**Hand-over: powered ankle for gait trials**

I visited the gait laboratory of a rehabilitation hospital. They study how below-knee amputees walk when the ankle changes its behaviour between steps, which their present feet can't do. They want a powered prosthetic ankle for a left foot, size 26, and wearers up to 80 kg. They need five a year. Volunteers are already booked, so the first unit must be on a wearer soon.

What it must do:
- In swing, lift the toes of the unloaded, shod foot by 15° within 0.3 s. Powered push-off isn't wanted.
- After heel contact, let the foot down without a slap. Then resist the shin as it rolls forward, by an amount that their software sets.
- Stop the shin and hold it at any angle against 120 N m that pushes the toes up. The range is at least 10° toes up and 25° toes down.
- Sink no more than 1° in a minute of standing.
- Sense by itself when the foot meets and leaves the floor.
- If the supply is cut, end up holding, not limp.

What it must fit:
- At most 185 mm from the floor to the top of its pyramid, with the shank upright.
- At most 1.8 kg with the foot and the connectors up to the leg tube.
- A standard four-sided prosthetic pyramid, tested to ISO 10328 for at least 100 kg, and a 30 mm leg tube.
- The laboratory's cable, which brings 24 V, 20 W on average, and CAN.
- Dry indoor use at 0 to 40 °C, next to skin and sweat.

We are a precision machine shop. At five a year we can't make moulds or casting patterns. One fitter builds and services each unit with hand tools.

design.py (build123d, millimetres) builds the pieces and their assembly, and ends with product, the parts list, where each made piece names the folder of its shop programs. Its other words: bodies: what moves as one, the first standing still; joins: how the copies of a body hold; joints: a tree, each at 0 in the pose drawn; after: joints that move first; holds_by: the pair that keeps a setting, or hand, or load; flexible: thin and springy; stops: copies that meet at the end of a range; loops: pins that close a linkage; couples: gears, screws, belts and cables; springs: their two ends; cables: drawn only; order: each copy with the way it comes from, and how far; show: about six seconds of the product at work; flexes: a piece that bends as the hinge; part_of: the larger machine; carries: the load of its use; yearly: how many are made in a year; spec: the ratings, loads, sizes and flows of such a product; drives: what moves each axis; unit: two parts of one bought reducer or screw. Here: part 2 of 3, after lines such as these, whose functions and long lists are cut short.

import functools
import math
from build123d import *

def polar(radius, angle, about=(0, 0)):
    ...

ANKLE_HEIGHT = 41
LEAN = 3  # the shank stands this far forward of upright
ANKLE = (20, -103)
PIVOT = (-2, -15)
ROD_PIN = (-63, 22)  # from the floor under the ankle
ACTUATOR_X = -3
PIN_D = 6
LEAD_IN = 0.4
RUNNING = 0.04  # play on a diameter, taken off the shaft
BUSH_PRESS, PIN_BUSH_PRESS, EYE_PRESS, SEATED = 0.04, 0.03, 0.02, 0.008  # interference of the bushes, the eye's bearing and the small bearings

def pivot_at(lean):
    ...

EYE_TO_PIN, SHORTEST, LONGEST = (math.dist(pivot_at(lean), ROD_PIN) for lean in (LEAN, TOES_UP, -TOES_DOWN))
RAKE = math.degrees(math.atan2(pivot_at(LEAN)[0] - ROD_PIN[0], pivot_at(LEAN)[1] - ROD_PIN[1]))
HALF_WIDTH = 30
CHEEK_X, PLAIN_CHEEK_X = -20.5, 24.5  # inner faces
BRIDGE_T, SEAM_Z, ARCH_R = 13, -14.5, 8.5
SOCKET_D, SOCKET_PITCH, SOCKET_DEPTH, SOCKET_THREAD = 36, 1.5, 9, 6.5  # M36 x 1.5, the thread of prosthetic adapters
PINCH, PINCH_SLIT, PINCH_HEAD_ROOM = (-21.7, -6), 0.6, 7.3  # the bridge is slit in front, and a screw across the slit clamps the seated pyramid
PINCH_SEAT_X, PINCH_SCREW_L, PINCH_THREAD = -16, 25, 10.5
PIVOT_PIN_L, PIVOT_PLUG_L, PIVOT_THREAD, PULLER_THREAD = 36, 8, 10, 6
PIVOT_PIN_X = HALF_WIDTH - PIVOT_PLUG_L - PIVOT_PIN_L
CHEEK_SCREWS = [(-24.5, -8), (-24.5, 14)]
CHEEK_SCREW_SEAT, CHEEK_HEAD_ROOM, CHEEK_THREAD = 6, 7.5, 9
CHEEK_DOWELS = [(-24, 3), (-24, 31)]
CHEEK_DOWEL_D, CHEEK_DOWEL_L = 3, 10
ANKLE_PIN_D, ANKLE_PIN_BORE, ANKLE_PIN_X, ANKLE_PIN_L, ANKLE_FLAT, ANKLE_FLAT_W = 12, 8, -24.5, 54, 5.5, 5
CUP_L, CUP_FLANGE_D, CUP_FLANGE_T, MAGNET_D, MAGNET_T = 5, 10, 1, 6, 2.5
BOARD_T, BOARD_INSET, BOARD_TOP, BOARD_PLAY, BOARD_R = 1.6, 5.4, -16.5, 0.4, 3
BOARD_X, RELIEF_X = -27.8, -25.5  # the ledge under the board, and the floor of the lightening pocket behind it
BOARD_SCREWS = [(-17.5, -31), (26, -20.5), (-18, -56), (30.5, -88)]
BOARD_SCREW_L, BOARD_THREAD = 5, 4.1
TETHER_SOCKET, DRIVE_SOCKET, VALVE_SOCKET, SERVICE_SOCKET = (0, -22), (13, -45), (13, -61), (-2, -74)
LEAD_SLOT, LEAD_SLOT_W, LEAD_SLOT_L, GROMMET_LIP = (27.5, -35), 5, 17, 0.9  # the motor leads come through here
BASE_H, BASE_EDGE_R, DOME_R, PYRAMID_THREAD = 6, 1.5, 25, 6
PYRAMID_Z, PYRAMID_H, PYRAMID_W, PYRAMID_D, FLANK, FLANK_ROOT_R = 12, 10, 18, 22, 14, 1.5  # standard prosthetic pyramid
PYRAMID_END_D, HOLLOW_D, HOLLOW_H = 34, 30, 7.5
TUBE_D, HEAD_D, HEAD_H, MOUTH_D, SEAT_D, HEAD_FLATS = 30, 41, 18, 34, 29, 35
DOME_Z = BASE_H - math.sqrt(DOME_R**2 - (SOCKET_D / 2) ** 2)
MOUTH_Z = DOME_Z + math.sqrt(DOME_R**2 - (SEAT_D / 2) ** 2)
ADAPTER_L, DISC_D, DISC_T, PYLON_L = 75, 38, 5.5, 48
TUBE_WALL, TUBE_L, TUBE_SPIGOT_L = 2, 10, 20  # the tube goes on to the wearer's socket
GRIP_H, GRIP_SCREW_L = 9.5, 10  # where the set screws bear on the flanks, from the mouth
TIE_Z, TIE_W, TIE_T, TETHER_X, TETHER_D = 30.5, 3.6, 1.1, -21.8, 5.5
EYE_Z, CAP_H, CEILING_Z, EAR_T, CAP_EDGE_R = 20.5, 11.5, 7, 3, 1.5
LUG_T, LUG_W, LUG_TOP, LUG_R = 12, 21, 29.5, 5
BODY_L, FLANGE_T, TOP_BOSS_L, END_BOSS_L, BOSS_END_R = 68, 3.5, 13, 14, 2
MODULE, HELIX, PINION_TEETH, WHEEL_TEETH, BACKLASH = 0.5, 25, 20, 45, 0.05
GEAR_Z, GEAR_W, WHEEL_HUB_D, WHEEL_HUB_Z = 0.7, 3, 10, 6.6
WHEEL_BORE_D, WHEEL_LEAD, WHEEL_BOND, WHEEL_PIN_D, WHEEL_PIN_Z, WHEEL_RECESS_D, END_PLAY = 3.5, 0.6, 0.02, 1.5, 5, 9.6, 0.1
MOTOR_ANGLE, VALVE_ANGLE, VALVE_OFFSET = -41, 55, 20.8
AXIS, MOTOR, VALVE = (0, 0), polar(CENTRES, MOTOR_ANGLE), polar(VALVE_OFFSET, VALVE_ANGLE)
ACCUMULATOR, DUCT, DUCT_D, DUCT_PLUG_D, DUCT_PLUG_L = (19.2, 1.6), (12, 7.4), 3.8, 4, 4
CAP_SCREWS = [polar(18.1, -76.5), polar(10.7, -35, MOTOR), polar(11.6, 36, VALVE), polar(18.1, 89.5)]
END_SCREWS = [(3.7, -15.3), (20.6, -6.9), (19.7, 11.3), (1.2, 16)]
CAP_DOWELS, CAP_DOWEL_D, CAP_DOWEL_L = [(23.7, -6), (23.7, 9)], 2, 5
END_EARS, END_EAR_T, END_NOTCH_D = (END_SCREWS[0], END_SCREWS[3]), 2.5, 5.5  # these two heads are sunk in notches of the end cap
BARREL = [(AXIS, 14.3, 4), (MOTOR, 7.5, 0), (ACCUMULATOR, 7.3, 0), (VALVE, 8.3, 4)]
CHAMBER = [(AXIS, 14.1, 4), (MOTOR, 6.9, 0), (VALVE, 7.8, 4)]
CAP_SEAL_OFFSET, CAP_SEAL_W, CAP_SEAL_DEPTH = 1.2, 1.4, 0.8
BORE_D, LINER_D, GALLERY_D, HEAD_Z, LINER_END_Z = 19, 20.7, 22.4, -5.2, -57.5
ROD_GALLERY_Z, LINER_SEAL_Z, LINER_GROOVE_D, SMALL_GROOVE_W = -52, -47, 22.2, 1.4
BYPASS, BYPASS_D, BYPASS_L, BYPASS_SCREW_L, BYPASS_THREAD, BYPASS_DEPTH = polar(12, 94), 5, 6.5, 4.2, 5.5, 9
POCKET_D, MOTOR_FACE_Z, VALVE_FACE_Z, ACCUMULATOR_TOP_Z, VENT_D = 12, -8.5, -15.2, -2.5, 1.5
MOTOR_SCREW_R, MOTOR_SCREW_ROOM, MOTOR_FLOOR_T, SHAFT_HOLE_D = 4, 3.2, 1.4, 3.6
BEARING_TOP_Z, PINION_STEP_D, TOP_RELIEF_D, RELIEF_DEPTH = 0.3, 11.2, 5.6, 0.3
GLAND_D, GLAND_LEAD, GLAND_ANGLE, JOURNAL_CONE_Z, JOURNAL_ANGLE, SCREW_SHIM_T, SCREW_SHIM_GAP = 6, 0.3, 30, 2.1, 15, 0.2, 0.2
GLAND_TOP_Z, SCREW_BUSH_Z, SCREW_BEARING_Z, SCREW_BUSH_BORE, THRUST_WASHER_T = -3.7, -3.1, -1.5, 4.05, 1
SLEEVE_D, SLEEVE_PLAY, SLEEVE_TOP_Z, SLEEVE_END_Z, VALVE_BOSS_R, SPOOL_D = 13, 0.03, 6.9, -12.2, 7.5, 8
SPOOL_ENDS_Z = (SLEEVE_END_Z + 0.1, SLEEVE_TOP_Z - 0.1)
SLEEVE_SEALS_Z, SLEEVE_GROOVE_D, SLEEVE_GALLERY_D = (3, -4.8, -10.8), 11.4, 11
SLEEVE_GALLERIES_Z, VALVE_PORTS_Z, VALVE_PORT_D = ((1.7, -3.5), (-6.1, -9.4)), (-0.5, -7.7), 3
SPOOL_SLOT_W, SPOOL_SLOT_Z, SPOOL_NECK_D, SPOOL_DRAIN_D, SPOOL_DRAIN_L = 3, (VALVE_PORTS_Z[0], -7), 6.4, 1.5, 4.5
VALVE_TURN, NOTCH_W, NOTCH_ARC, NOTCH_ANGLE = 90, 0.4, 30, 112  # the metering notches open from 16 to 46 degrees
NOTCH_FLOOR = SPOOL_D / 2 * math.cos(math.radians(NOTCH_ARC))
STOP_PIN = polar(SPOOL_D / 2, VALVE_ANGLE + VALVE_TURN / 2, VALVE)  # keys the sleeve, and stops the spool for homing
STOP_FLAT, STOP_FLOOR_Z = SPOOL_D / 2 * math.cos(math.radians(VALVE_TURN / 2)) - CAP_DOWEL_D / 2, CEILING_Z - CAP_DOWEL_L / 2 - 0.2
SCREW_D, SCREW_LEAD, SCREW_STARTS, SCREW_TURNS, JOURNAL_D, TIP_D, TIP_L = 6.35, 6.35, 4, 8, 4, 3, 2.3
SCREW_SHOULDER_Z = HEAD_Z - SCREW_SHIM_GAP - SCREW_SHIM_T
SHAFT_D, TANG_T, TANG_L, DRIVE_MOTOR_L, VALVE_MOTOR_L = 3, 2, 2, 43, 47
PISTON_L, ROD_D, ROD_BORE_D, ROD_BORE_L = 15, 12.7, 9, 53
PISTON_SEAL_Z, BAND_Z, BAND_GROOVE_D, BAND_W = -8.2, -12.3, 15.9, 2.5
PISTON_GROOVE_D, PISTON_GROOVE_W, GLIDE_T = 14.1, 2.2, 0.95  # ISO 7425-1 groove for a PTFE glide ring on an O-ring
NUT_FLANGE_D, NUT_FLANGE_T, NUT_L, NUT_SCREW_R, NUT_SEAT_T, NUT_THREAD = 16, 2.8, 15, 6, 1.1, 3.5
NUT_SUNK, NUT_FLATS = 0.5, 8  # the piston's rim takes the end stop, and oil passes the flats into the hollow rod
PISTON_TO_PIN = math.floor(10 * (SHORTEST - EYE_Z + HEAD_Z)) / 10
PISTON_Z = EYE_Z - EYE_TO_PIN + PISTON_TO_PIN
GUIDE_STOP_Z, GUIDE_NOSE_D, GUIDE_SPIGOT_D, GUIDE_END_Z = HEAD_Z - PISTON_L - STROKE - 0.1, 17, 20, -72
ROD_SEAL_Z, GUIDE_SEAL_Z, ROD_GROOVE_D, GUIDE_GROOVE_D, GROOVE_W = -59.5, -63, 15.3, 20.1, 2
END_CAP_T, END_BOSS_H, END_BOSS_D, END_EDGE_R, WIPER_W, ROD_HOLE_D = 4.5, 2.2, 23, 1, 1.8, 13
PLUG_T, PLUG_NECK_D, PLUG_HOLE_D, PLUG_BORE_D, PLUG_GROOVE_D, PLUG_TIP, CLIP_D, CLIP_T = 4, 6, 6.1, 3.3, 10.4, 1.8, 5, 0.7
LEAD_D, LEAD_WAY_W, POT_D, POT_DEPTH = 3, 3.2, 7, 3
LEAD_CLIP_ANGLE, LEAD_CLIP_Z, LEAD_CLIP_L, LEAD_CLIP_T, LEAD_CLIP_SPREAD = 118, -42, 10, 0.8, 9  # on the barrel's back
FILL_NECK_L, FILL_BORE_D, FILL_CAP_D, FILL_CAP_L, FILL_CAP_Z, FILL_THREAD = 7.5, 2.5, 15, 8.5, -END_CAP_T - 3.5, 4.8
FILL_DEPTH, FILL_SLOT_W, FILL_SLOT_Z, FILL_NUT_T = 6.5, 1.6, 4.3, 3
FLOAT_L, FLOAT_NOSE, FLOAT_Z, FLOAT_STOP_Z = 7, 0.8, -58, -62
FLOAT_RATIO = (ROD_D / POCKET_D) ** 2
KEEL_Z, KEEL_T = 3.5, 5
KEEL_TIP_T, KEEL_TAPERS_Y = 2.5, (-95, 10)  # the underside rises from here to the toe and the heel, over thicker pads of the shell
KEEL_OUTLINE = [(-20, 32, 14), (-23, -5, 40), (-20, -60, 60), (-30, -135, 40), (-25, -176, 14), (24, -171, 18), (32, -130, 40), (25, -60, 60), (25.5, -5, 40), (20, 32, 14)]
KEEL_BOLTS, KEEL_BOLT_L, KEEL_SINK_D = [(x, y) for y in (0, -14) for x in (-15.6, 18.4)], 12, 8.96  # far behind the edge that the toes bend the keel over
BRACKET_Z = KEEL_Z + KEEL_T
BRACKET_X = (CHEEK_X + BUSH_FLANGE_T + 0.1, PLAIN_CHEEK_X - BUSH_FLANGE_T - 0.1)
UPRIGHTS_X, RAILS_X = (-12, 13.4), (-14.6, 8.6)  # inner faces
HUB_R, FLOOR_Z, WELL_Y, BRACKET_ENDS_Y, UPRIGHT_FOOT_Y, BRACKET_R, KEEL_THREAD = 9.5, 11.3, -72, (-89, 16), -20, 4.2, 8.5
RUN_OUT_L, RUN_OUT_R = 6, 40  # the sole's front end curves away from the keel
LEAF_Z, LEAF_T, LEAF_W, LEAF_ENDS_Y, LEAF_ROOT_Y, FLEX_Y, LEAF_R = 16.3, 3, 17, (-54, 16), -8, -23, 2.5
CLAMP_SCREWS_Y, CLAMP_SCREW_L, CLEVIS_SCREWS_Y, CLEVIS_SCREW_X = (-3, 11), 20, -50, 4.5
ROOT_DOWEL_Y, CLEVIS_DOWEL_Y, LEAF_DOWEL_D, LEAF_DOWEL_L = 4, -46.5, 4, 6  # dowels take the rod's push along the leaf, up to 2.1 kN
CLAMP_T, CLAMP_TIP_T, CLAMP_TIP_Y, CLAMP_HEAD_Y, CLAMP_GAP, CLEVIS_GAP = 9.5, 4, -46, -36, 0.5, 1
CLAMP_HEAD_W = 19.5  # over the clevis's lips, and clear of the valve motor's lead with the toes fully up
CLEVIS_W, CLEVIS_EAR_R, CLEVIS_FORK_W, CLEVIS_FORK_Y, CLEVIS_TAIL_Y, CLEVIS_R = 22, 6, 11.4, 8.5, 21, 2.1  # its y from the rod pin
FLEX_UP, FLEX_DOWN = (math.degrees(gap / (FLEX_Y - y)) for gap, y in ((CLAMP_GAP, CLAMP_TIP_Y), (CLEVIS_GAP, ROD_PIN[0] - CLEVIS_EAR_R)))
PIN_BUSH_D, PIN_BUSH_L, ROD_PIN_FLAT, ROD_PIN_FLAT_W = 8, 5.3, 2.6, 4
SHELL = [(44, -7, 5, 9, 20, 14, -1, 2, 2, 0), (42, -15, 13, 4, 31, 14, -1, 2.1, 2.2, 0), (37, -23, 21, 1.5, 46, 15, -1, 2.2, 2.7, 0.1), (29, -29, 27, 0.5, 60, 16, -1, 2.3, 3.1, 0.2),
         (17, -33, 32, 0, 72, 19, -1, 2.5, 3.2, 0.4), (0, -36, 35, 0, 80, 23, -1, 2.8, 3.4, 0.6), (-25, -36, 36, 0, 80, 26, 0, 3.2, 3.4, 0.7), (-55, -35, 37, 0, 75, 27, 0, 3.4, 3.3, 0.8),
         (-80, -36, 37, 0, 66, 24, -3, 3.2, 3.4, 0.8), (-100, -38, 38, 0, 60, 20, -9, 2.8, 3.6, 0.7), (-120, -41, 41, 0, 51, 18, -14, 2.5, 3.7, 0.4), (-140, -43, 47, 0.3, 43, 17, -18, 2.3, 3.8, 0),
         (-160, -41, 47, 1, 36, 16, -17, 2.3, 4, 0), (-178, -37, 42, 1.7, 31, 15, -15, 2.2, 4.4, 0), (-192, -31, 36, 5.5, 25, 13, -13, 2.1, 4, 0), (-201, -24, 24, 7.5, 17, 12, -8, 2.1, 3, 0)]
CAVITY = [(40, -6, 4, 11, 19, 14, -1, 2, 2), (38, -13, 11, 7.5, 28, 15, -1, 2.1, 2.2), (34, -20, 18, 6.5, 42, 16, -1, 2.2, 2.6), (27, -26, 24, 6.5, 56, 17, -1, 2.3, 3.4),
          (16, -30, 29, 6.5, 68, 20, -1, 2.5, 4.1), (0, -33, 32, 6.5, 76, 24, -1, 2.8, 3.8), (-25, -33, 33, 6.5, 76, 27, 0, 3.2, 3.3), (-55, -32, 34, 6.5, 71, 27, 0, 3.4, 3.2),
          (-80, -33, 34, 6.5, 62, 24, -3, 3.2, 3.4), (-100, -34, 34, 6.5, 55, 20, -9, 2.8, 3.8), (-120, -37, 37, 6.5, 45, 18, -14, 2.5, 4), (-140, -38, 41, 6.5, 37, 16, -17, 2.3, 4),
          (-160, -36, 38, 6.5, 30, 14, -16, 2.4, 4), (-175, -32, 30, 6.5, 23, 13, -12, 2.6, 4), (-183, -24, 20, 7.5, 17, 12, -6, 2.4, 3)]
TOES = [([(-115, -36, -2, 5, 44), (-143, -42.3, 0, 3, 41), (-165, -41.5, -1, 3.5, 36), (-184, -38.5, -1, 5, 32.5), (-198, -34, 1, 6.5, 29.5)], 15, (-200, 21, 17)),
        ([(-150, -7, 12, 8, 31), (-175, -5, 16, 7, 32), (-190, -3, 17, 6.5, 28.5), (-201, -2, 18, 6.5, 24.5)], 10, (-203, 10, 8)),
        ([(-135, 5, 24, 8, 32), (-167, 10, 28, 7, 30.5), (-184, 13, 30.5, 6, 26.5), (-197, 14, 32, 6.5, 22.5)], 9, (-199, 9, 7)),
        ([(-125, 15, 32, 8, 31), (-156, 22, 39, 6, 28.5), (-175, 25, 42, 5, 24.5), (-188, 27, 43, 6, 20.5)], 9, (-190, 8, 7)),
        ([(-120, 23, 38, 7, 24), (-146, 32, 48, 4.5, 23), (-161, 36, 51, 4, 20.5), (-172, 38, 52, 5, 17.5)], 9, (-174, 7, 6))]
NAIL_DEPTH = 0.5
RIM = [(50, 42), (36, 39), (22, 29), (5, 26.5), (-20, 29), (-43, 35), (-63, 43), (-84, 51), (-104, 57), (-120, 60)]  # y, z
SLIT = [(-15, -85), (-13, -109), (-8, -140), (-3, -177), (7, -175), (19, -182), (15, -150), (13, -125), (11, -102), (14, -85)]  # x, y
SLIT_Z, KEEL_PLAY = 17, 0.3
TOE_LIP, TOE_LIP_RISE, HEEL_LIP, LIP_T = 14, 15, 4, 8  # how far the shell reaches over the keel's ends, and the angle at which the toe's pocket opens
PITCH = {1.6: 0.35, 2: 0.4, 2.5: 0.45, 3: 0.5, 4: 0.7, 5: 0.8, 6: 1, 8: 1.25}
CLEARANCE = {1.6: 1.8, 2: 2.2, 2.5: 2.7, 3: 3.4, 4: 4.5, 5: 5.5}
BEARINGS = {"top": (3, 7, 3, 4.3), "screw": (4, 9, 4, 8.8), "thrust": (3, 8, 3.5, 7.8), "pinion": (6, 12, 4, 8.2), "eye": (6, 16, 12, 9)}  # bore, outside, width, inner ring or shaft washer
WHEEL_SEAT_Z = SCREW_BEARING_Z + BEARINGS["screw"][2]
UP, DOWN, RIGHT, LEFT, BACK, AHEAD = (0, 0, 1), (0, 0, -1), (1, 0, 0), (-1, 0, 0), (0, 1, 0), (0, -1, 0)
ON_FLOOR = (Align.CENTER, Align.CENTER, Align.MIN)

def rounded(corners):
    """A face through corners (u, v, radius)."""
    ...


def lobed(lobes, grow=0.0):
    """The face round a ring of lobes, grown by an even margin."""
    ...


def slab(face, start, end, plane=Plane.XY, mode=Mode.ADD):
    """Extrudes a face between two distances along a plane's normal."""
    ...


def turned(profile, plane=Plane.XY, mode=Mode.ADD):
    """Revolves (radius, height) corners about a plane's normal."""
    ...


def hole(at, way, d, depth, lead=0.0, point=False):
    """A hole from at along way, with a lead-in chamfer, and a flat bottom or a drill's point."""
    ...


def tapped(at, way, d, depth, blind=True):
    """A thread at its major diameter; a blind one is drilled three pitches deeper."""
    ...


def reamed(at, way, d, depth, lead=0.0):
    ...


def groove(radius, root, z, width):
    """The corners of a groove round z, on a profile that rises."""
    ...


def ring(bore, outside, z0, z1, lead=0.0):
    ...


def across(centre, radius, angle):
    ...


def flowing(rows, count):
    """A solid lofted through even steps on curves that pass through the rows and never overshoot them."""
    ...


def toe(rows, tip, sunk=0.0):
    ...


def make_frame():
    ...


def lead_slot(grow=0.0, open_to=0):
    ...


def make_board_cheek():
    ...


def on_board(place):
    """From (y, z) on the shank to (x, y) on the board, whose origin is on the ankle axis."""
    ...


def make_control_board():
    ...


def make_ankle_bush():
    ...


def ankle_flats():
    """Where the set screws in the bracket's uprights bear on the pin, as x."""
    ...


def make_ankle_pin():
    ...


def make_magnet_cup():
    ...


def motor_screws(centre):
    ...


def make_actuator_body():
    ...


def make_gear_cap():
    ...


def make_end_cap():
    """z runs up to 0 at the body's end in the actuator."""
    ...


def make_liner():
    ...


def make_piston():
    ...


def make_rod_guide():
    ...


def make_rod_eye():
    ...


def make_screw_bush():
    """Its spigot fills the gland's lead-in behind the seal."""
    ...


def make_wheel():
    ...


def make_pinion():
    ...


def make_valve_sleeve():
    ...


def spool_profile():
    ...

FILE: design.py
def make_valve_spool():
    """Its slot throttles the two opposed upper ports. Slot, neck and both ends stay at the rod side's pressure, so the load doesn't bind it."""
    with BuildPart() as spool:
        turned(spool_profile())
        with BuildSketch(Plane.XZ):
            SlotCenterPoint((0, sum(SPOOL_SLOT_Z) / 2), (0, SPOOL_SLOT_Z[0]), SPOOL_SLOT_W)
        extrude(amount=SPOOL_D, both=True, mode=Mode.SUBTRACT)
        with Locations((0, 0, VALVE_PORTS_Z[0])), PolarLocations(NOTCH_FLOOR + 1, 2, NOTCH_ANGLE):
            Box(2, SPOOL_D, NOTCH_W, mode=Mode.SUBTRACT)
        with Locations((STOP_FLAT + 2, 0, STOP_FLOOR_Z)):
            Box(4, SPOOL_D, CAP_DOWEL_L, align=ON_FLOOR, mode=Mode.SUBTRACT)
        with Locations((0, 0, SPOOL_ENDS_Z[0])):
            Box(10, TANG_T, TANG_L + 0.3, align=ON_FLOOR, mode=Mode.SUBTRACT)
        hole((0, 0, SPOOL_ENDS_Z[0]), UP, SPOOL_DRAIN_D, SPOOL_DRAIN_L)
    return spool.part


def plug_flange():
    r = POCKET_D / 2 - RUNNING
    return [(r, 0), *groove(r, PLUG_GROOVE_D / 2, PLUG_T / 2 - 0.2, SMALL_GROOVE_W), (r, PLUG_T - LEAD_IN), (r - LEAD_IN, PLUG_T), (0, PLUG_T)]


def make_wire_plug():
    """The lead is potted in its cup, with each core bared and soldered solid there, so that no oil creeps along the strands."""
    r, clip = PLUG_NECK_D / 2, -END_CAP_T - 0.05 - (CLIP_T + 0.05) / 2
    with BuildPart() as plug:
        turned([(0, -END_CAP_T - PLUG_TIP), (r - 0.3, -END_CAP_T - PLUG_TIP), (r, 0.3 - END_CAP_T - PLUG_TIP), *groove(r, CLIP_D / 2, clip, CLIP_T + 0.05), (r, 0), *plug_flange()])
        hole((0, 0, PLUG_T), DOWN, PLUG_BORE_D, PLUG_T + END_CAP_T + PLUG_TIP)
        hole((0, 0, PLUG_T), DOWN, POT_D, POT_DEPTH)
    return plug.part


def make_fill_plug():
    """Its stem stops the free piston's seal short of the oil way; oil is filled through its slot, in which a blade holds it while its nut is tightened."""
    r, end, top = PLUG_NECK_D / 2, -END_CAP_T - FILL_NECK_L, BODY_L + FLOAT_STOP_Z
    with BuildPart() as plug:
        turned([(0, end), (r - 0.6, end), (r, end + 0.6), (r, 0), *plug_flange()[:-1], (r, PLUG_T), (r, top), (0, top)])
        hole((0, 0, end), UP, FILL_BORE_D, top - end)
        with Locations((0, 0, FILL_SLOT_Z)):
            Box(POCKET_D, FILL_SLOT_W, PLUG_T, align=ON_FLOOR, mode=Mode.SUBTRACT)
    return plug.part


def make_fill_cap():
    """It shuts the fill plug's bore with a soft disc."""
    with BuildPart() as cap:
        turned([(0, 0), (FILL_CAP_D / 2 - 1.5, 0), (FILL_CAP_D / 2, -1.5), (FILL_CAP_D / 2, -FILL_CAP_L), (0, -FILL_CAP_L)])
        fillet(cap.edges().group_by(Axis.Z)[0], 2)
        hole((0, 0, 0), DOWN, PLUG_NECK_D, FILL_THREAD)
        hole((0, 0, 0), DOWN, PLUG_NECK_D - PITCH[6], FILL_DEPTH)
    return cap.part


def make_accumulator_piston():
    r = POCKET_D / 2 - 0.06
    with BuildPart() as piston:
        turned([(0, 0), (r - LEAD_IN, 0), (r, LEAD_IN), *groove(r, PLUG_GROOVE_D / 2, FLOAT_L / 2, SMALL_GROOVE_W), (r, FLOAT_L - FLOAT_NOSE), (r - FLOAT_NOSE, FLOAT_L), (0, FLOAT_L)])
    return piston.part


# ---------------------------------------------------------------- foot
def make_foot_bracket():
    front, rear = BRACKET_ENDS_Y
    with BuildPart() as bracket:
        with BuildSketch(Plane.YZ.offset(BRACKET_X[0])) as side:
            with BuildLine():
                ahead, behind = (polar(HUB_R, math.degrees(math.atan2(z - ANKLE_HEIGHT, y) + way * math.acos(HUB_R / math.hypot(y, z - ANKLE_HEIGHT))), (0, ANKLE_HEIGHT))
                                 for y, z, way in ((UPRIGHT_FOOT_Y, LEAF_Z, -1), (rear, LEAF_Z, 1)))
                nose = (front, BRACKET_Z + RUN_OUT_R - math.sqrt(RUN_OUT_R**2 - RUN_OUT_L**2))
                Polyline(ahead, (UPRIGHT_FOOT_Y, LEAF_Z), (front, LEAF_Z), nose)
                RadiusArc(nose, (front + RUN_OUT_L, BRACKET_Z), -RUN_OUT_R)
                Polyline((front + RUN_OUT_L, BRACKET_Z), (rear, BRACKET_Z), (rear, LEAF_Z), behind)
                ThreePointArc(behind, (0, ANKLE_HEIGHT + HUB_R), ahead)
            make_face()
            for y, z, radius in ((UPRIGHT_FOOT_Y, LEAF_Z, 6.5), (front, LEAF_Z, 3), (rear, BRACKET_Z, 1.5)):
                fillet([v for v in side.vertices() if math.dist((v.X, v.Y), (y, z)) < 0.01], radius)
        extrude(amount=BRACKET_X[1] - BRACKET_X[0])
        with Locations((sum(UPRIGHTS_X) / 2, -10, LEAF_Z)):
            Box(UPRIGHTS_X[1] - UPRIGHTS_X[0], 60, 40, align=ON_FLOOR, mode=Mode.SUBTRACT)
        slab(bracket_well(), FLOOR_Z, LEAF_Z + 1, mode=Mode.SUBTRACT)
        hole((BRACKET_X[1], 0, ANKLE_HEIGHT), LEFT, ANKLE_PIN_D, BRACKET_X[1] - BRACKET_X[0], LEAD_IN)
        for x in ankle_flats():
            hole((x, 0, ANKLE_HEIGHT), BACK, 4, HUB_R + 2)
        for y in CLAMP_SCREWS_Y:
            tapped((ACTUATOR_X, y, LEAF_Z), DOWN, 5, LEAF_Z - BRACKET_Z, blind=False)
        for x, y in KEEL_BOLTS:
            tapped((x, y, BRACKET_Z), UP, 4, KEEL_THREAD)
        reamed((ACTUATOR_X, ROOT_DOWEL_Y, LEAF_Z), DOWN, LEAF_DOWEL_D, LEAF_DOWEL_L - LEAF_T, 0.3)
    return bracket.part


def bracket_well():
    """The well in which spring and clevis move, in (x, y)."""
    a, (b, c), step = UPRIGHTS_X[0], RAILS_X, UPRIGHT_FOOT_Y - 8
    return rounded([(x, y, BRACKET_R) for x, y in ((a, LEAF_ROOT_Y), (a, step), (b, step - 6), (b, WELL_Y), (c, WELL_Y), (c, LEAF_ROOT_Y))])


def leaf_holes():
    return [((0, y), CLEARANCE[5]) for y in CLAMP_SCREWS_Y] + [((side * CLEVIS_SCREW_X, CLEVIS_SCREWS_Y), CLEARANCE[3]) for side in (-1, 1)]


def make_series_spring():
    with BuildPart() as leaf:
        with BuildSketch():
            with Locations((0, sum(LEAF_ENDS_Y) / 2)):
                RectangleRounded(LEAF_W, LEAF_ENDS_Y[1] - LEAF_ENDS_Y[0], LEAF_R)
            for centre, d in leaf_holes():
                with Locations(centre):
                    Circle(d / 2, mode=Mode.SUBTRACT)
            with Locations((0, ROOT_DOWEL_Y), (0, CLEVIS_DOWEL_Y)):
                Circle(LEAF_DOWEL_D / 2, mode=Mode.SUBTRACT)
        extrude(amount=LEAF_T)
    return leaf.part


def make_spring_clamp():
    """Its finger stands over the clevis and ends the spring's upward travel."""
    half = [(LEAF_W / 2, LEAF_ENDS_Y[1], LEAF_R), (LEAF_W / 2, CLAMP_HEAD_Y + 6, 6), (CLAMP_HEAD_W / 2, CLAMP_HEAD_Y, 4), (CLAMP_HEAD_W / 2, CLAMP_TIP_Y, 1)]
    with BuildPart() as clamp:
        slab(rounded(half + [(-x, y, r) for x, y, r in half[::-1]]), 0, CLAMP_T)
        with Locations((0, LEAF_ROOT_Y - 25, 0)):
            Box(30, 50, CLAMP_GAP, align=ON_FLOOR, mode=Mode.SUBTRACT)
        slab(rounded([(CLAMP_TIP_Y, CLAMP_TIP_T, 0), (LEAF_ROOT_Y, CLAMP_T, 0), (CLAMP_TIP_Y, CLAMP_T, 0)]), -CLEVIS_W, CLEVIS_W, Plane.YZ, Mode.SUBTRACT)
        for y in CLAMP_SCREWS_Y:
            hole((0, y, 0), UP, CLEARANCE[5], CLAMP_T)
    return clamp.part


def clevis_levels():
    """The tail of its sole, the leaf's seat and the top of the lips beside the leaf, from the rod pin."""
    tail_gap = math.radians(FLEX_DOWN) * (FLEX_Y - ROD_PIN[0] - CLEVIS_TAIL_Y)
    return [z - ROD_PIN[1] for z in (FLOOR_Z + tail_gap, LEAF_Z, LEAF_Z + LEAF_T)]


def make_clevis():
    """Its sole slopes, so that it lands flat on the bracket's floor as the spring bends."""
    sole, bed, lip = clevis_levels()
    r, toe_z = CLEVIS_EAR_R, FLOOR_Z + CLEVIS_GAP - ROD_PIN[1]
    with BuildPart() as clevis:
        slab(rounded([(-r, toe_z, 1), (CLEVIS_TAIL_Y, sole, 0), (CLEVIS_TAIL_Y, lip, 0), (r, lip, 2.6), (r, 0, 0), (-r, 0, 0)]), -CLEVIS_W / 2, CLEVIS_W / 2, Plane.YZ)
        Cylinder(r, CLEVIS_W, rotation=(0, 90, 0))
        with BuildSketch(Plane.XY.offset(sole)):
            with Locations((0, CLEVIS_FORK_Y - 15)):
                RectangleRounded(CLEVIS_FORK_W, 30, CLEVIS_R)
        extrude(amount=20, mode=Mode.SUBTRACT)
        slab(clevis_seat(), bed, r, mode=Mode.SUBTRACT)
        for side in (-1, 1):
            hole((side * CLEVIS_W / 2, 0, 0), (-side, 0, 0), PIN_BUSH_D, CLEVIS_W / 2, 0.3)
            tapped((side * CLEVIS_SCREW_X, CLEVIS_SCREWS_Y - ROD_PIN[0], bed), DOWN, 3, bed - sole, blind=False)
        hole((0, CLEVIS_DOWEL_Y - ROD_PIN[0], bed), DOWN, LEAF_DOWEL_D, CLEVIS_EAR_R, 0.3)
    return clevis.part


def clevis_seat():
    w, front = LEAF_W / 2 + 0.15, LEAF_ENDS_Y[0] - ROD_PIN[0] - 1.5
    return rounded([(-w, front, CLEVIS_R), (w, front, CLEVIS_R), (w, CLEVIS_TAIL_Y + 5, 0), (-w, CLEVIS_TAIL_Y + 5, 0)])


def make_pin_bush():
    with BuildPart() as bush:
        turned(ring(PIN_D, PIN_BUSH_D + PIN_BUSH_PRESS, 0, PIN_BUSH_L, 0.3))
    return bush.part


def make_rod_pin():
    with BuildPart() as pin:
        turned(ring(0, PIN_D - RUNNING, -CLEVIS_W / 2, CLEVIS_W / 2, LEAD_IN))
        with Locations((0, -ROD_PIN_FLAT - 1, 0)):
            Box(PIN_D, 2, ROD_PIN_FLAT_W, mode=Mode.SUBTRACT)
    return pin.part


# ---------------------------------------------------------------- bought parts
def keel_side(top):
    """The keel's side in (y, z), from its underside up to a height."""
    (toe_y, heel_y), (front, rear), rise = (pick(y for _, y, _ in KEEL_OUTLINE) for pick in (min, max)), KEEL_TAPERS_Y, KEEL_T - KEEL_TIP_T
    under = [Edge.make_tangent_arc((front, 0), (-1, 0), (toe_y - KEEL_PLAY, rise)), Edge.make_line((front, 0), (rear, 0)), Edge.make_tangent_arc((rear, 0), (1, 0), (heel_y + KEEL_PLAY, rise))]
    return Face(Wire(under + Wire.make_polygon([(toe_y - KEEL_PLAY, rise), (toe_y - KEEL_PLAY, top), (heel_y + KEEL_PLAY, top), (heel_y + KEEL_PLAY, rise)], close=False).edges()))


def make_keel():
    with BuildPart() as keel:
        slab(rounded(KEEL_OUTLINE), 0, KEEL_T)
        slab(keel_side(KEEL_T), -50, 50, Plane.YZ, Mode.INTERSECT)
        for p in KEEL_BOLTS:
            hole((*p, 0), UP, CLEARANCE[4], KEEL_T, (KEEL_SINK_D - CLEARANCE[4]) / 2)
    return keel.part


def shell_hollow():
    """The keel's toe goes into a wedge-shaped pocket, and the soft heel is pulled over its other end."""
    heel, tip, over = KEEL_OUTLINE[0][1], KEEL_OUTLINE[4][1], BRACKET_Z + 0.1
    mouth = (tip + TOE_LIP, over + TOE_LIP * math.tan(math.radians(TOE_LIP_RISE)))
    lips = ([(tip - 10, over), (tip, over), mouth, (mouth[0], over + LIP_T), (tip - 10, over + LIP_T)],
            [(heel - HEEL_LIP, over), (heel + 10, over), (heel + 10, over + 2 * LIP_T), (heel - HEEL_LIP, over + LIP_T / 4)])
    with BuildPart() as hollow:
        slab(Face(rounded(KEEL_OUTLINE).outer_wire().offset_2d(KEEL_PLAY)), KEEL_Z, BRACKET_Z + 2)
        slab(Pos(0, KEEL_Z) * keel_side(2 * KEEL_T), -50, 50, Plane.YZ, Mode.INTERSECT)
        add(flowing(CAVITY, 34))
        for lip in lips:
            slab(rounded([(y, z, 0) for y, z in lip]), -50, 50, Plane.YZ, Mode.SUBTRACT)
    return hollow.part


def make_foot_shell():
    hollow = shell_hollow()
    with BuildPart() as shell:
        add(flowing(SHELL, 36))
        for rows, tip, (y, width, length) in TOES:
            nail = Solid.extrude(Pos((rows[-1][1] + rows[-1][2]) / 2, y, 0.6 * rows[-1][4]) * Face(Wire([Edge.make_ellipse(width / 2, length / 2)])), (0, 0, 20))
            add(toe(rows, tip).cut(nail.cut(toe(rows, tip, NAIL_DEPTH))))
        add(hollow, mode=Mode.SUBTRACT)
        with BuildSketch(Plane.YZ):
            with BuildLine():
                Spline(*RIM)
                Polyline(RIM[-1], (RIM[-1][0], 100), (RIM[0][0], 100), RIM[0])
            make_face()
        extrude(amount=60, both=True, mode=Mode.SUBTRACT)
        slab(rounded([(x, y, 0) for x, y in SLIT]), SLIT_Z, 70, mode=Mode.SUBTRACT)
    return shell.part


def flanks(z):
    """Cuts the four flanks of a pyramid that stands on z."""
    foot = PYRAMID_W / 2 - PYRAMID_H * math.tan(math.radians(FLANK))
    for turn in range(0, 360, 90):
        slab(rounded([(foot, z, FLANK_ROOT_R), (20, z, 0), (20, z + PYRAMID_H, 0), (PYRAMID_W / 2, z + PYRAMID_H, 0)]), -20, 20, Plane.XZ.rotated((0, 0, turn)), Mode.SUBTRACT)


def make_pyramid():
    r, neck, end, top = SOCKET_D / 2, PYRAMID_D / 2, PYRAMID_END_D / 2, PYRAMID_Z + PYRAMID_H
    with BuildPart() as pyramid:
        with BuildSketch(Plane.XZ) as section:
            with BuildLine():
                shoulder = (neck, DOME_Z + math.sqrt(DOME_R**2 - neck**2))
                Polyline(shoulder, (neck, top - 1), (neck - 1, top), (0, top), (0, -SOCKET_DEPTH), (end - 0.3, -SOCKET_DEPTH), (end, 0.3 - SOCKET_DEPTH),
                         (end, -SOCKET_THREAD), (r, -PYRAMID_THREAD), (r, BASE_H))
                RadiusArc((r, BASE_H), shoulder, -DOME_R)
            make_face()
            fillet(section.vertices().sort_by_distance((r, BASE_H, 0))[0], BASE_EDGE_R)
        revolve(axis=Axis.Z)
        hole((0, 0, -SOCKET_DEPTH), UP, HOLLOW_D, HOLLOW_H)
        flanks(PYRAMID_Z)
    return pyramid.part


def grip_places(mouth, way):
    """The four set screws of a receiver whose mouth at this height looks along -way: the middle of each one's top face, looking out."""
    bearing = PYRAMID_W / 2 - (PYRAMID_Z + PYRAMID_H - MOUTH_Z - GRIP_H) * math.tan(math.radians(FLANK))
    return [Rot(0, 0, turn) * Pos(bearing, 0, mouth + way * GRIP_H) * Rot(0, 90 + way * FLANK, 0) * Pos(0, 0, GRIP_SCREW_L) for turn in range(0, 360, 90)]


def make_adapter(length, double):
    """A 30 mm tube with a four-screw pyramid receiver at one end or both."""
    head = [(SEAT_D / 2, 0), (MOUTH_D / 2, 0), (HEAD_D / 2, HEAD_H - 4), (TUBE_D / 2, HEAD_H)]
    inside = [(TUBE_D / 2 - TUBE_WALL, HEAD_H + 2), (12.5, HEAD_H), (12.5, 2)]
    far = [(r, length - z) for r, z in head[::-1] + inside[::-1]] if double else [(TUBE_D / 2, length - 1), (TUBE_D / 2 - 1, length), (TUBE_D / 2 - TUBE_WALL, length)]
    with BuildPart() as adapter:
        turned(head + far + inside)
        with PolarLocations(HEAD_FLATS / 2 + 5, 4, 45):
            Box(10, 30, length, align=ON_FLOOR, mode=Mode.SUBTRACT)
        for place in grip_places(0, 1) + (grip_places(length, -1) if double else []):
            with Locations(place):
                Cylinder(4, 16, mode=Mode.SUBTRACT)
    return adapter.part


def make_pylon_tube():
    """It comes bonded into the pylon's receiver."""
    r, spigot = TUBE_D / 2, TUBE_D / 2 - TUBE_WALL - RUNNING
    with BuildPart() as tube:
        turned([(0, -TUBE_SPIGOT_L), (spigot, -TUBE_SPIGOT_L), (spigot, 0), (r - LEAD_IN, 0), (r, LEAD_IN), (r, TUBE_L), (0, TUBE_L)])
        hole((0, 0, TUBE_L), DOWN, TUBE_D - 2 * TUBE_WALL, TUBE_L / 2)
        hole((0, 0, TUBE_L), DOWN, TUBE_D - 5 * TUBE_WALL, TUBE_L + TUBE_SPIGOT_L)
    return tube.part


def make_double_pyramid():
    rise, mouth = PYRAMID_Z - MOUTH_Z, DISC_T / 2
    with BuildPart() as half:
        turned([(0, 0), (DISC_D / 2, 0), (DISC_D / 2, mouth - 1.2), (DISC_D / 2 - 0.7, mouth - 0.5), (SEAT_D / 2 + 0.6, mouth - 0.5), (PYRAMID_D / 2, mouth + 2.9), (PYRAMID_D / 2, mouth + rise + PYRAMID_H), (0, mouth + rise + PYRAMID_H)])
        flanks(mouth + rise)
        mirror(about=Plane.XY)
    return half.part


def make_tape():
    """Wound round the lower receiver, over its screws."""
    with BuildPart() as tape:
        outside = [(MOUTH_D / 2 + 0.03, 0), (HEAD_D / 2 + 0.03, HEAD_H - 4), (TUBE_D / 2 + 0.03, HEAD_H + 0.02), (TUBE_D / 2 + 0.03, HEAD_H + 1.5)]
        turned(outside + [(r + 0.3, z + 0.15) for r, z in outside[::-1]])
        split(bisect_by=Plane((0, 0, 5), z_dir=(0.2, 0, 1)))
    return tape.part


def make_cable_tie():
    loop = [(AXIS, TUBE_D / 2, 0), ((TETHER_X, 0), TETHER_D / 2 + 0.6, 0)]
    with BuildPart() as tie:
        slab(lobed(loop, TIE_T), -TIE_W / 2, TIE_W / 2)
        with PolarLocations(TUBE_D / 2 + 3, 1, -25):
            Box(5, 6.5, TIE_W + 2.4)
        with PolarLocations(TUBE_D / 2 + 4, 1, -25):
            Box(4, 3, TIE_W + 0.4, mode=Mode.SUBTRACT)
        slab(lobed(loop), -TIE_W, TIE_W, mode=Mode.SUBTRACT)
    return tie.part


def make_lead_screw():
    top, neck = CEILING_Z + TIP_L, (WHEEL_BORE_D - WHEEL_BOND) / 2
    cone_end = JOURNAL_CONE_Z + (JOURNAL_D / 2 - neck) / math.tan(math.radians(JOURNAL_ANGLE))
    crest, root, starts = SCREW_D / 2, SCREW_D / 2 - 0.7, [k * 360 / SCREW_STARTS for k in range(SCREW_STARTS)]
    edges = [e for a in starts for e in (Edge.make_three_point_arc(polar(crest, a), polar(crest, a + 15), polar(crest, a + 30)), Edge.make_three_point_arc(polar(crest, a + 30), polar(root, a + 60), polar(crest, a + 90)))]
    with BuildPart() as screw:
        turn = Solid.extrude_linear_with_rotation(Face(Wire(edges)), (0, 0, 0), (0, 0, SCREW_LEAD), 360)
        with Locations(*((0, 0, SCREW_SHOULDER_Z - (k + 1) * SCREW_LEAD) for k in range(SCREW_TURNS))):
            add(turn)
        turned([(0, SCREW_SHOULDER_Z), (JOURNAL_D / 2, SCREW_SHOULDER_Z), (JOURNAL_D / 2, JOURNAL_CONE_Z), (neck, cone_end), (neck, WHEEL_HUB_Z), (TIP_D / 2, CEILING_Z - END_PLAY),
                (TIP_D / 2, top - 0.3), (TIP_D / 2 - 0.3, top), (0, top)])
        hole((-JOURNAL_D / 2, 0, WHEEL_PIN_Z), RIGHT, WHEEL_PIN_D, JOURNAL_D)
    return screw.part


def make_lead_nut():
    with BuildPart() as nut:
        turned([(SCREW_D / 2 + 0.03, 0), (NUT_FLANGE_D / 2 - 0.05, 0), (NUT_FLANGE_D / 2 - 0.05, -NUT_FLANGE_T), (ROD_BORE_D / 2 - 0.05, -NUT_FLANGE_T), (ROD_BORE_D / 2 - 0.05, -NUT_L), (SCREW_D / 2 + 0.03, -NUT_L)])
        for p in across(AXIS, NUT_SCREW_R, 0):
            hole((*p, 0), DOWN, MOTOR_SCREW_ROOM, NUT_FLANGE_T - NUT_SEAT_T)
            hole((*p, 0), DOWN, CLEARANCE[1.6], NUT_FLANGE_T)
        Box(NUT_FLANGE_D, NUT_FLATS, 2 * NUT_L + 1, mode=Mode.INTERSECT)
    return nut.part


def make_gearmotor(length):
    """Planetary head and 26 mm motor, from the face down."""
    r = POCKET_D / 2 - 0.04
    with BuildPart() as motor:
        turned([(0, -length), (r - 0.3, -length), (r, 0.3 - length), *groove(r, r - 0.2, 26 - length, 0.4), (r, -0.8), (r - 0.8, 0), (0, 0)])
        hole((0, 0, 0), DOWN, SHAFT_D + 0.05, 5)
        for p in across(AXIS, MOTOR_SCREW_R, 90):
            hole((*p, 0), DOWN, 1.6, 3.5)
    return motor.part


def make_gearmotor_shaft(length):
    with BuildPart() as shaft:
        turned(ring(0, SHAFT_D, -4.95, length))
        with Locations((0, 2, length - TANG_L - 0.2), (0, -2, length - TANG_L - 0.2)):
            Box(SHAFT_D, 4 - TANG_T + RUNNING, 3, align=ON_FLOOR, mode=Mode.SUBTRACT)
    return shaft.part


def key_socket(z, flats, depth):
    with BuildSketch(Plane.XY.offset(z), mode=Mode.PRIVATE) as hexagon:
        RegularPolygon(flats / 2, 6, major_radius=False)
    extrude(hexagon.sketch, -depth, mode=Mode.SUBTRACT)


def shank_profile(d, length):
    return [(0, -length), (0.38 * d, -length), (d / 2, 0.12 * d - length)]

@functools.cache
def make_cap_screw(d, length):
    r, flats = {1.6: (1.5, 1.5), 2: (1.9, 1.5), 2.5: (2.25, 2), 4: (3.5, 3), 5: (4.25, 4)}[d]
    with BuildPart() as screw:
        turned([*shank_profile(d, length), (d / 2, 0), (r, 0), (r, 0.9 * d), (r - 0.08 * d, d), (0, d)])
        key_socket(d, flats, 0.55 * d)
    return screw.part


@functools.cache
def make_set_screw(d, length):
    with BuildPart() as screw:
        turned([*shank_profile(d, length), (d / 2, 0), (0, 0)])
        key_socket(0, d / 2, 0.39 * min(d, length))
    return screw.part


def make_countersunk_screw():
    with BuildPart() as screw:
        turned([*shank_profile(4, KEEL_BOLT_L), (2, 2 - KEEL_SINK_D / 2), (KEEL_SINK_D / 2, 0), (0, 0)])
        key_socket(0, 2.5, 1.8)
    return screw.part


def make_button_screw():
    with BuildPart() as screw:
        turned([*shank_profile(3, 6), (1.5, 0), (2.85, 0), (2.85, 0.25), (2.3, 1.05), (1.3, 1.65), (0, 1.65)])
        key_socket(1.65, 2, 1)
    return screw.part


def make_fill_nut():
    with BuildPart() as nut:
        with BuildSketch():
            RegularPolygon(5, 6, major_radius=False)
        extrude(amount=FILL_NUT_T)
        turned(ring(PLUG_NECK_D, 11.5, 0, FILL_NUT_T, 0.6), mode=Mode.INTERSECT)
    return nut.part


def make_check_valve():
    """Oil enters by its key socket and leaves by its nose; its ball and spring are inside."""
    r, nose, thread_end = BYPASS_D / 2, BYPASS_D / 2 - 0.7, -BYPASS_SCREW_L
    with BuildPart() as valve:
        turned([(0, -BYPASS_L), (nose, -BYPASS_L), (nose, thread_end - 0.7), (r, thread_end), (r, 0), (0, 0)])
        key_socket(0, r, 1.5)
        hole((0, 0, -BYPASS_L), UP, r, 1)
    return valve.part


def make_pivot_pin():
    """A puller screws into its outer end."""
    with BuildPart() as pin:
        turned(ring(0, PIN_D, 0, PIVOT_PIN_L, 0.4))
        tapped((0, 0, PIVOT_PIN_L), DOWN, 4, PULLER_THREAD)
    return pin.part


@functools.cache
def make_ring(bore, outside, length, lead=0.0):
    """Dowels, shims, the piston's rings, the magnet and the rings of bearings."""
    with BuildPart() as part:
        turned(ring(bore, outside, 0, length, lead))
    return part.part


def make_inner_ring(bearing):
    bore, _, width, over = BEARINGS[bearing]
    return make_ring(bore, over, width)


def make_outer_ring(bearing):
    _, outside, width, over = BEARINGS[bearing]
    return make_ring(over + 0.06, outside, width, 0.3)


def make_shaft_washer(bearing):
    bore, _, _, washer = BEARINGS[bearing]
    return make_ring(bore, washer, THRUST_WASHER_T, 0.15)


def make_housing_washer(bearing):
    """With the thrust bearing's balls and cage; z runs from the back of its shaft washer."""
    bore, outside, height, _ = BEARINGS[bearing]
    with BuildPart() as washer:
        turned(ring(bore + 0.2, outside, THRUST_WASHER_T + 0.03, height, 0.15))
    return washer.part


def make_screw_seal():
    """Its lips open toward the cylinder."""
    with BuildPart() as seal:
        turned(ring(JOURNAL_D, GLAND_D, -SMALL_GROOVE_W, 0))
        turned(ring(JOURNAL_D + 0.6, GLAND_D - 0.6, -SMALL_GROOVE_W, -0.5), mode=Mode.SUBTRACT)
    return seal.part


def make_lead_seal():
    """Epoxy fills the wire plug's cup, and beds the lead along the whole bore."""
    lead, bore, cup, floor, end = LEAD_D / 2, PLUG_BORE_D / 2, POT_D / 2, PLUG_T - POT_DEPTH, -END_CAP_T - PLUG_TIP
    with BuildPart() as seal:
        turned([(lead, end), (bore, end), (bore, floor), (cup, floor), (cup, PLUG_T), (lead, PLUG_T)])
    return seal.part


@functools.cache
def make_o_ring(bore, cord):
    with BuildPart() as o_ring:
        Torus((bore + cord) / 2, cord / 2)
    return o_ring.part


def make_cap_seal():
    track = lobed(CHAMBER, CAP_SEAL_OFFSET).outer_wire()
    with BuildPart() as seal:
        sweep(Plane(track @ 0, z_dir=track % 0) * Face(Wire.make_circle(0.5)), track)
    return seal.part


def make_grommet():
    with BuildPart() as grommet:
        slab(lead_slot(), BOARD_X, CHEEK_X, Plane.YZ)
        for x in (BOARD_X - 1, CHEEK_X):
            slab(lead_slot(GROMMET_LIP), x, x + 1, Plane.YZ)
        slab(lead_slot(-GROMMET_LIP), BOARD_X - 1, CHEEK_X + 1, Plane.YZ, Mode.SUBTRACT)
    return grommet.part


def clipped(side):
    """Where the clip holds a lead: the valve's at -1, the drive's at 1."""
    return polar(BARREL[0][1] + LEAD_CLIP_T + LEAD_D / 2, LEAD_CLIP_ANGLE + side * LEAD_CLIP_SPREAD)


def make_lead_clip():
    r = BARREL[0][1]
    with BuildPart() as clip:
        with BuildSketch():
            SlotArc(Edge.make_three_point_arc(*(polar(r + LEAD_CLIP_T / 2, LEAD_CLIP_ANGLE + k * 2.5 * LEAD_CLIP_SPREAD) for k in (-1, 0, 1))), LEAD_CLIP_T)
            for side in (-1, 1):
                with Locations(clipped(side)):
                    Circle(LEAD_D / 2 + LEAD_CLIP_T - 0.1)
                    Circle(LEAD_D / 2, mode=Mode.SUBTRACT)
                    Rectangle(LEAD_D, 0.75 * LEAD_D, LEAD_CLIP_ANGLE + side * LEAD_CLIP_SPREAD, (Align.MIN, Align.CENTER), Mode.SUBTRACT)
        extrude(amount=LEAD_CLIP_L / 2, both=True)
    return clip.part


def make_e_clip():
    with BuildPart() as clip:
        turned(ring(CLIP_D, 11, 0, CLIP_T))
        slab(rounded([(0, -2.1, 0), (2, -2.1, 0), (6, -3.2, 0), (6, 3.2, 0), (2, 2.1, 0), (0, 2.1, 0)]), 0, CLIP_T, mode=Mode.SUBTRACT)
    return clip.part


SOCKETS = {"tether": (12, 5, 6.6, 1.5), "motor": (13.3, 4.3, 4.2, 2), "service": (10.8, 4.3, 4.2, 7)}  # length, width, height, and how far the plug stands out
POLES = {"tether": (4, 2), "motor": (8, 1.25), "service": (6, 1.25)}  # count and pitch


def make_socket(kind):
    (length, width, height, _), (poles, pitch) = SOCKETS[kind], POLES[kind]
    with BuildPart() as socket:
        Box(length, width, height, align=ON_FLOOR)
        with Locations((0, 0, 1)):
            Box(length - 1.2, width - 1.2, height, align=ON_FLOOR, mode=Mode.SUBTRACT)
        with Locations((0, width / 2, 1)):
            Box(3, 2, height, align=ON_FLOOR, mode=Mode.SUBTRACT)
        with Locations((0, -width / 2, 0)), GridLocations(pitch, 0, poles, 1):
            Box(pitch / 2, 0.5, height - 1, align=ON_FLOOR, mode=Mode.SUBTRACT)
    return socket.part


def make_plug(kind):
    length, width, height, proud = SOCKETS[kind]
    with BuildPart() as plug:
        with Locations((0, 0, 1)):
            Box(length - 1.25, width - 1.25, height - 1, align=ON_FLOOR)
        with Locations((0, width / 2 - 0.5, 1.5)):
            Box(2.9, 1, height - 1.5, align=ON_FLOOR)
        with Locations((0, 0, height)):
            Box(length - 0.4, width - 0.4, proud, align=ON_FLOOR)
    return plug.part


# ---------------------------------------------------------------- places
SHANK = Pos(0, 0, ANKLE_HEIGHT) * Rot(LEAN, 0, 0) * Pos(0, -ANKLE[0], -ANKLE[1])
CYLINDER = Pos(ACTUATOR_X, *pivot_at(LEAN)) * Rot(-RAKE, 0, 0) * Pos(0, 0, -EYE_Z)
PISTON = CYLINDER * Pos(0, 0, PISTON_Z)
EYE = PISTON * Pos(0, 0, -PISTON_TO_PIN)
END = CYLINDER * Pos(0, 0, -BODY_L)
CLEVIS = Pos(ACTUATOR_X, *ROD_PIN)
BOARD = SHANK * Location(Plane((BOARD_X, *ANKLE), x_dir=AHEAD, z_dir=LEFT))
DRIVE = CYLINDER * Pos(*MOTOR) * Rot(0, 0, MOTOR_ANGLE)
SPOOL = CYLINDER * Pos(*VALVE) * Rot(0, 0, VALVE_ANGLE)
WHEEL = CYLINDER * Rot(0, 0, MOTOR_ANGLE)
PINION = DRIVE * Rot(0, 0, 180 / PINION_TEETH)
FLOAT_AT_Z = FLOAT_Z + (LONGEST - EYE_TO_PIN) * FLOAT_RATIO
FLOAT = CYLINDER * Pos(*ACCUMULATOR, FLOAT_AT_Z)
ADAPTER = SHANK * Pos(0, 0, MOUTH_Z)
PYLON = ADAPTER * Pos(0, 0, ADAPTER_L + DISC_T)
ALONG_X, AGAINST_X, FLIPPED = Rot(0, 90, 0), Rot(0, -90, 0), Rot(180, 0, 0)
PORTS_ON_BOARD = {"tether": [(TETHER_SOCKET, 0)], "motor": [(DRIVE_SOCKET, 90), (VALVE_SOCKET, 90)], "service": [(SERVICE_SOCKET, 90)]}


def sockets(kind):
    return [BOARD * Pos(*on_board(place), BOARD_T) * Rot(0, 0, turn) for place, turn in PORTS_ON_BOARD[kind]]


if __name__ == "__main__":
    wire_plug, lead_seal, ankle_bush, pin_bush, e_clip = make_wire_plug(), make_lead_seal(), make_ankle_bush(), make_pin_bush(), make_e_clip()
    keel_bolt, button_screw, motor_socket, motor_plug = make_countersunk_screw(), make_button_screw(), make_socket("motor"), make_plug("motor")
    eye_bearing = CYLINDER * Pos(-LUG_T / 2, 0, EYE_Z) * ALONG_X
    assembly = Compound(children=[
        Location() * make_foot_shell(),  # Foot shell-1
        Pos(0, 0, KEEL_Z) * make_keel(),  # Keel-1
        Location() * make_foot_bracket(),  # Foot bracket-1
        *[Pos(*p, KEEL_Z) * FLIPPED * keel_bolt for p in KEEL_BOLTS],  # Keel bolt
        Pos(ACTUATOR_X, 0, LEAF_Z) * make_series_spring(),  # Series spring-1
        Pos(ACTUATOR_X, 0, LEAF_Z + LEAF_T) * make_spring_clamp(),  # Spring clamp-1
        *[Pos(ACTUATOR_X, y, LEAF_Z + LEAF_T + CLAMP_T) * make_cap_screw(5, CLAMP_SCREW_L) for y in CLAMP_SCREWS_Y],  # Clamp screw
        *[Pos(ACTUATOR_X, y, LEAF_Z + LEAF_T - LEAF_DOWEL_L) * make_ring(0, LEAF_DOWEL_D, LEAF_DOWEL_L, 0.3) for y in (ROOT_DOWEL_Y, CLEVIS_DOWEL_Y)],  # Leaf dowel
        CLEVIS * make_clevis(),  # Clevis-1
        *[CLEVIS * Pos(x, 0, 0) * ALONG_X * pin_bush for x in (-CLEVIS_W / 2, CLEVIS_W / 2 - PIN_BUSH_L)],  # Pin bush
        *[Pos(ACTUATOR_X + side * CLEVIS_SCREW_X, CLEVIS_SCREWS_Y, LEAF_Z + LEAF_T) * button_screw for side in (-1, 1)],  # Clevis screw
        Pos(ANKLE_PIN_X, 0, ANKLE_HEIGHT) * ALONG_X * make_ankle_pin(),  # Ankle pin-1
        *[Pos(x, ANKLE_FLAT + 4, ANKLE_HEIGHT) * Rot(-90, 0, 0) * make_set_screw(4, 4) for x in ankle_flats()],  # Ankle pin screw
        Pos(ANKLE_PIN_X, 0, ANKLE_HEIGHT) * ALONG_X * make_magnet_cup(),  # Magnet cup-1
        Pos(ANKLE_PIN_X - CUP_FLANGE_T, 0, ANKLE_HEIGHT) * ALONG_X * make_ring(0, MAGNET_D, MAGNET_T, 0.15),  # Encoder magnet-1
        SHANK * make_frame(),  # Frame-1
        SHANK * make_board_cheek(),  # Board cheek-1
        *[SHANK * Pos(*p, -CHEEK_SCREW_SEAT) * make_cap_screw(4, 16) for p in CHEEK_SCREWS],  # Cheek screw
        *[SHANK * Pos(*p, SEAM_Z - CHEEK_DOWEL_L / 2) * make_ring(0, CHEEK_DOWEL_D, CHEEK_DOWEL_L, 0.3) for p in CHEEK_DOWELS],  # Cheek dowel
        *[SHANK * Pos(x, *ANKLE) * turn * ankle_bush for x, turn in ((CHEEK_X, AGAINST_X), (PLAIN_CHEEK_X, ALONG_X))],  # Ankle bush
        SHANK * make_grommet(),  # Lead grommet-1
        SHANK * Pos(PIVOT_PIN_X, *PIVOT) * ALONG_X * make_pivot_pin(),  # Pivot pin-1
        SHANK * Pos(HALF_WIDTH, *PIVOT) * ALONG_X * make_set_screw(8, PIVOT_PLUG_L),  # Pivot screw-1
        *[CYLINDER * Pos(x, 0, EYE_Z) * ALONG_X * make_ring(PIN_D + 0.05, 12, 0.5) for x in (-LUG_T / 2 - 0.55, LUG_T / 2 + 0.05)],  # Pivot shim
        SHANK * make_pyramid(),  # Pyramid-1
        SHANK * Pos(PINCH_SEAT_X, *PINCH) * AGAINST_X * make_cap_screw(4, PINCH_SCREW_L),  # Pyramid lock screw-1
        ADAPTER * make_adapter(ADAPTER_L, True),  # Double receiver-1
        ADAPTER * Pos(0, 0, ADAPTER_L + DISC_T / 2) * make_double_pyramid(),  # Double pyramid-1
        PYLON * make_adapter(PYLON_L, False),  # Pylon-1
        PYLON * Pos(0, 0, PYLON_L) * make_pylon_tube(),  # Pylon tube-1
        *[place * make_set_screw(8, GRIP_SCREW_L) for place in [ADAPTER * p for p in grip_places(0, 1) + grip_places(ADAPTER_L, -1)] + [PYLON * p for p in grip_places(0, 1)]],  # Receiver screw
        ADAPTER * make_tape(),  # Tape-1
        SHANK * Pos(0, 0, TIE_Z) * make_cable_tie(),  # Cable tie-1
        BOARD * make_control_board(),  # Control board-1
        *[BOARD * Pos(*on_board(p), BOARD_T) * make_cap_screw(2, BOARD_SCREW_L) for p in BOARD_SCREWS],  # Board screw
        sockets("tether")[0] * make_socket("tether"),  # Tether socket-1
        sockets("tether")[0] * make_plug("tether"),  # Tether plug-1
        *[place * motor_socket for place in sockets("motor")],  # Motor socket
        *[place * motor_plug for place in sockets("motor")],  # Motor plug
        sockets("service")[0] * make_socket("service"),  # Service socket-1
        sockets("service")[0] * make_plug("service"),  # Service plug-1
        CYLINDER * make_actuator_body(),  # Actuator body-1
        CYLINDER * make_gear_cap(),  # Gear cap-1
        CYLINDER * Pos(0, 0, CAP_SEAL_DEPTH - 0.5) * make_cap_seal(),  # Cap seal-1
        *[CYLINDER * Pos(*p, -CAP_DOWEL_L / 2) * make_ring(0, CAP_DOWEL_D, CAP_DOWEL_L, 0.2) for p in CAP_DOWELS],  # Cap dowel
        *[CYLINDER * Pos(*p, EAR_T) * make_cap_screw(2.5, 10) for p in CAP_SCREWS],  # Cap screw
        CYLINDER * Pos(*STOP_PIN, CEILING_Z - CAP_DOWEL_L / 2) * make_ring(0, CAP_DOWEL_D, CAP_DOWEL_L, 0.2),  # Valve stop pin-1
        eye_bearing * make_outer_ring("eye"),  # Eye bearing outer-1
        eye_bearing * make_inner_ring("eye"),  # Eye bearing inner-1
        DRIVE * Pos(0, 0, CEILING_Z) * make_outer_ring("top"),  # Top bearing outer-1
        DRIVE * Pos(0, 0, CEILING_Z) * make_inner_ring("top"),  # Top bearing inner-1
        CYLINDER * Pos(0, 0, CEILING_Z) * make_housing_washer("thrust"),  # Thrust bearing outer-1
        CYLINDER * Pos(0, 0, CEILING_Z) * make_shaft_washer("thrust"),  # Thrust bearing inner-1
        CYLINDER * Pos(0, 0, WHEEL_SEAT_Z) * FLIPPED * make_housing_washer("screw"),  # Screw bearing outer-1
        CYLINDER * Pos(0, 0, WHEEL_SEAT_Z) * FLIPPED * make_shaft_washer("screw"),  # Screw bearing inner-1
        DRIVE * Pos(0, 0, BEARING_TOP_Z - BEARINGS["pinion"][2]) * make_outer_ring("pinion"),  # Pinion bearing outer-1
        DRIVE * Pos(0, 0, BEARING_TOP_Z - BEARINGS["pinion"][2]) * make_inner_ring("pinion"),  # Pinion bearing inner-1
        WHEEL * make_lead_screw(),  # Lead screw-1
        CYLINDER * Pos(0, 0, SCREW_SHOULDER_Z) * make_ring(JOURNAL_D + 0.05, 8, SCREW_SHIM_T),  # Screw shim-1
        CYLINDER * Pos(0, 0, GLAND_TOP_Z) * make_screw_seal(),  # Screw seal-1
        CYLINDER * make_screw_bush(),  # Screw bush-1
        WHEEL * make_wheel(),  # Wheel-1
        WHEEL * Pos(-WHEEL_HUB_D / 2, 0, WHEEL_PIN_Z) * ALONG_X * make_ring(WHEEL_PIN_D / 2, WHEEL_PIN_D, WHEEL_HUB_D, 0.15),  # Wheel pin-1
        PINION * make_pinion(),  # Pinion-1
        DRIVE * Pos(0, 0, MOTOR_FACE_Z) * make_gearmotor(DRIVE_MOTOR_L),  # Drive motor-1
        PINION * Pos(0, 0, MOTOR_FACE_Z) * make_gearmotor_shaft(BEARING_TOP_Z - BEARINGS["pinion"][2] + TANG_L - MOTOR_FACE_Z),  # Drive motor shaft-1
        SPOOL * Pos(0, 0, VALVE_FACE_Z) * make_gearmotor(VALVE_MOTOR_L),  # Valve motor-1
        SPOOL * Pos(0, 0, VALVE_FACE_Z) * make_gearmotor_shaft(SPOOL_ENDS_Z[0] + TANG_L - VALVE_FACE_Z),  # Valve motor shaft-1
        *[CYLINDER * Pos(*p, z + MOTOR_FLOOR_T) * make_cap_screw(1.6, 4) for centre, z in ((MOTOR, MOTOR_FACE_Z), (VALVE, VALVE_FACE_Z)) for p in motor_screws(centre)],  # Motor screw
        SPOOL * make_valve_sleeve(),  # Valve sleeve-1
        SPOOL * make_valve_spool(),  # Valve spool-1
        *[SPOOL * Pos(0, 0, z) * make_o_ring(11, 1) for z in SLEEVE_SEALS_Z],  # Sleeve seal
        END * Pos(*DUCT) * make_ring(0, DUCT_PLUG_D, DUCT_PLUG_L, LEAD_IN),  # Duct plug-1
        CYLINDER * Pos(*BYPASS) * make_check_valve(),  # Check valve-1
        CYLINDER * make_liner(),  # Liner-1
        CYLINDER * Pos(0, 0, LINER_SEAL_Z) * make_o_ring(20.5, 1),  # Liner seal-1
        PISTON * make_piston(),  # Piston-1
        PISTON * Pos(0, 0, PISTON_SEAL_Z + 0.1 - PISTON_GROOVE_W / 2) * make_ring(BORE_D - 2 * GLIDE_T, BORE_D, PISTON_GROOVE_W - 0.2),  # Piston seal-1
        PISTON * Pos(0, 0, PISTON_SEAL_Z) * make_o_ring(14, 1.8),  # Seal energiser-1
        PISTON * Pos(0, 0, BAND_Z - BAND_W / 2) * make_ring(BAND_GROOVE_D, BORE_D - RUNNING, BAND_W),  # Guide band-1
        PISTON * Pos(0, 0, -NUT_SUNK) * make_lead_nut(),  # Lead nut-1
        *[PISTON * Pos(*p, NUT_SEAT_T - NUT_FLANGE_T - NUT_SUNK) * make_cap_screw(1.6, 4) for p in across(AXIS, NUT_SCREW_R, 0)],  # Nut screw
        EYE * make_rod_eye(),  # Rod eye-1
        EYE * ALONG_X * make_rod_pin(),  # Rod pin-1
        EYE * Pos(0, -ROD_PIN_FLAT - 4, 0) * Rot(90, 0, 0) * make_set_screw(3, 4),  # Rod pin screw-1
        CYLINDER * make_rod_guide(),  # Rod guide-1
        CYLINDER * Pos(0, 0, GUIDE_SEAL_Z) * make_o_ring(19.5, 1.5),  # Guide seal-1
        *[CYLINDER * Pos(0, 0, z) * make_o_ring(12.5, 1.5) for z in (ROD_SEAL_Z, GUIDE_END_Z - WIPER_W / 2)],  # Rod seal
        END * make_end_cap(),  # End cap-1
        *[END * Pos(*p, -END_EAR_T if p in END_EARS else -END_CAP_T) * FLIPPED * make_cap_screw(2.5, 10) for p in END_SCREWS],  # End screw
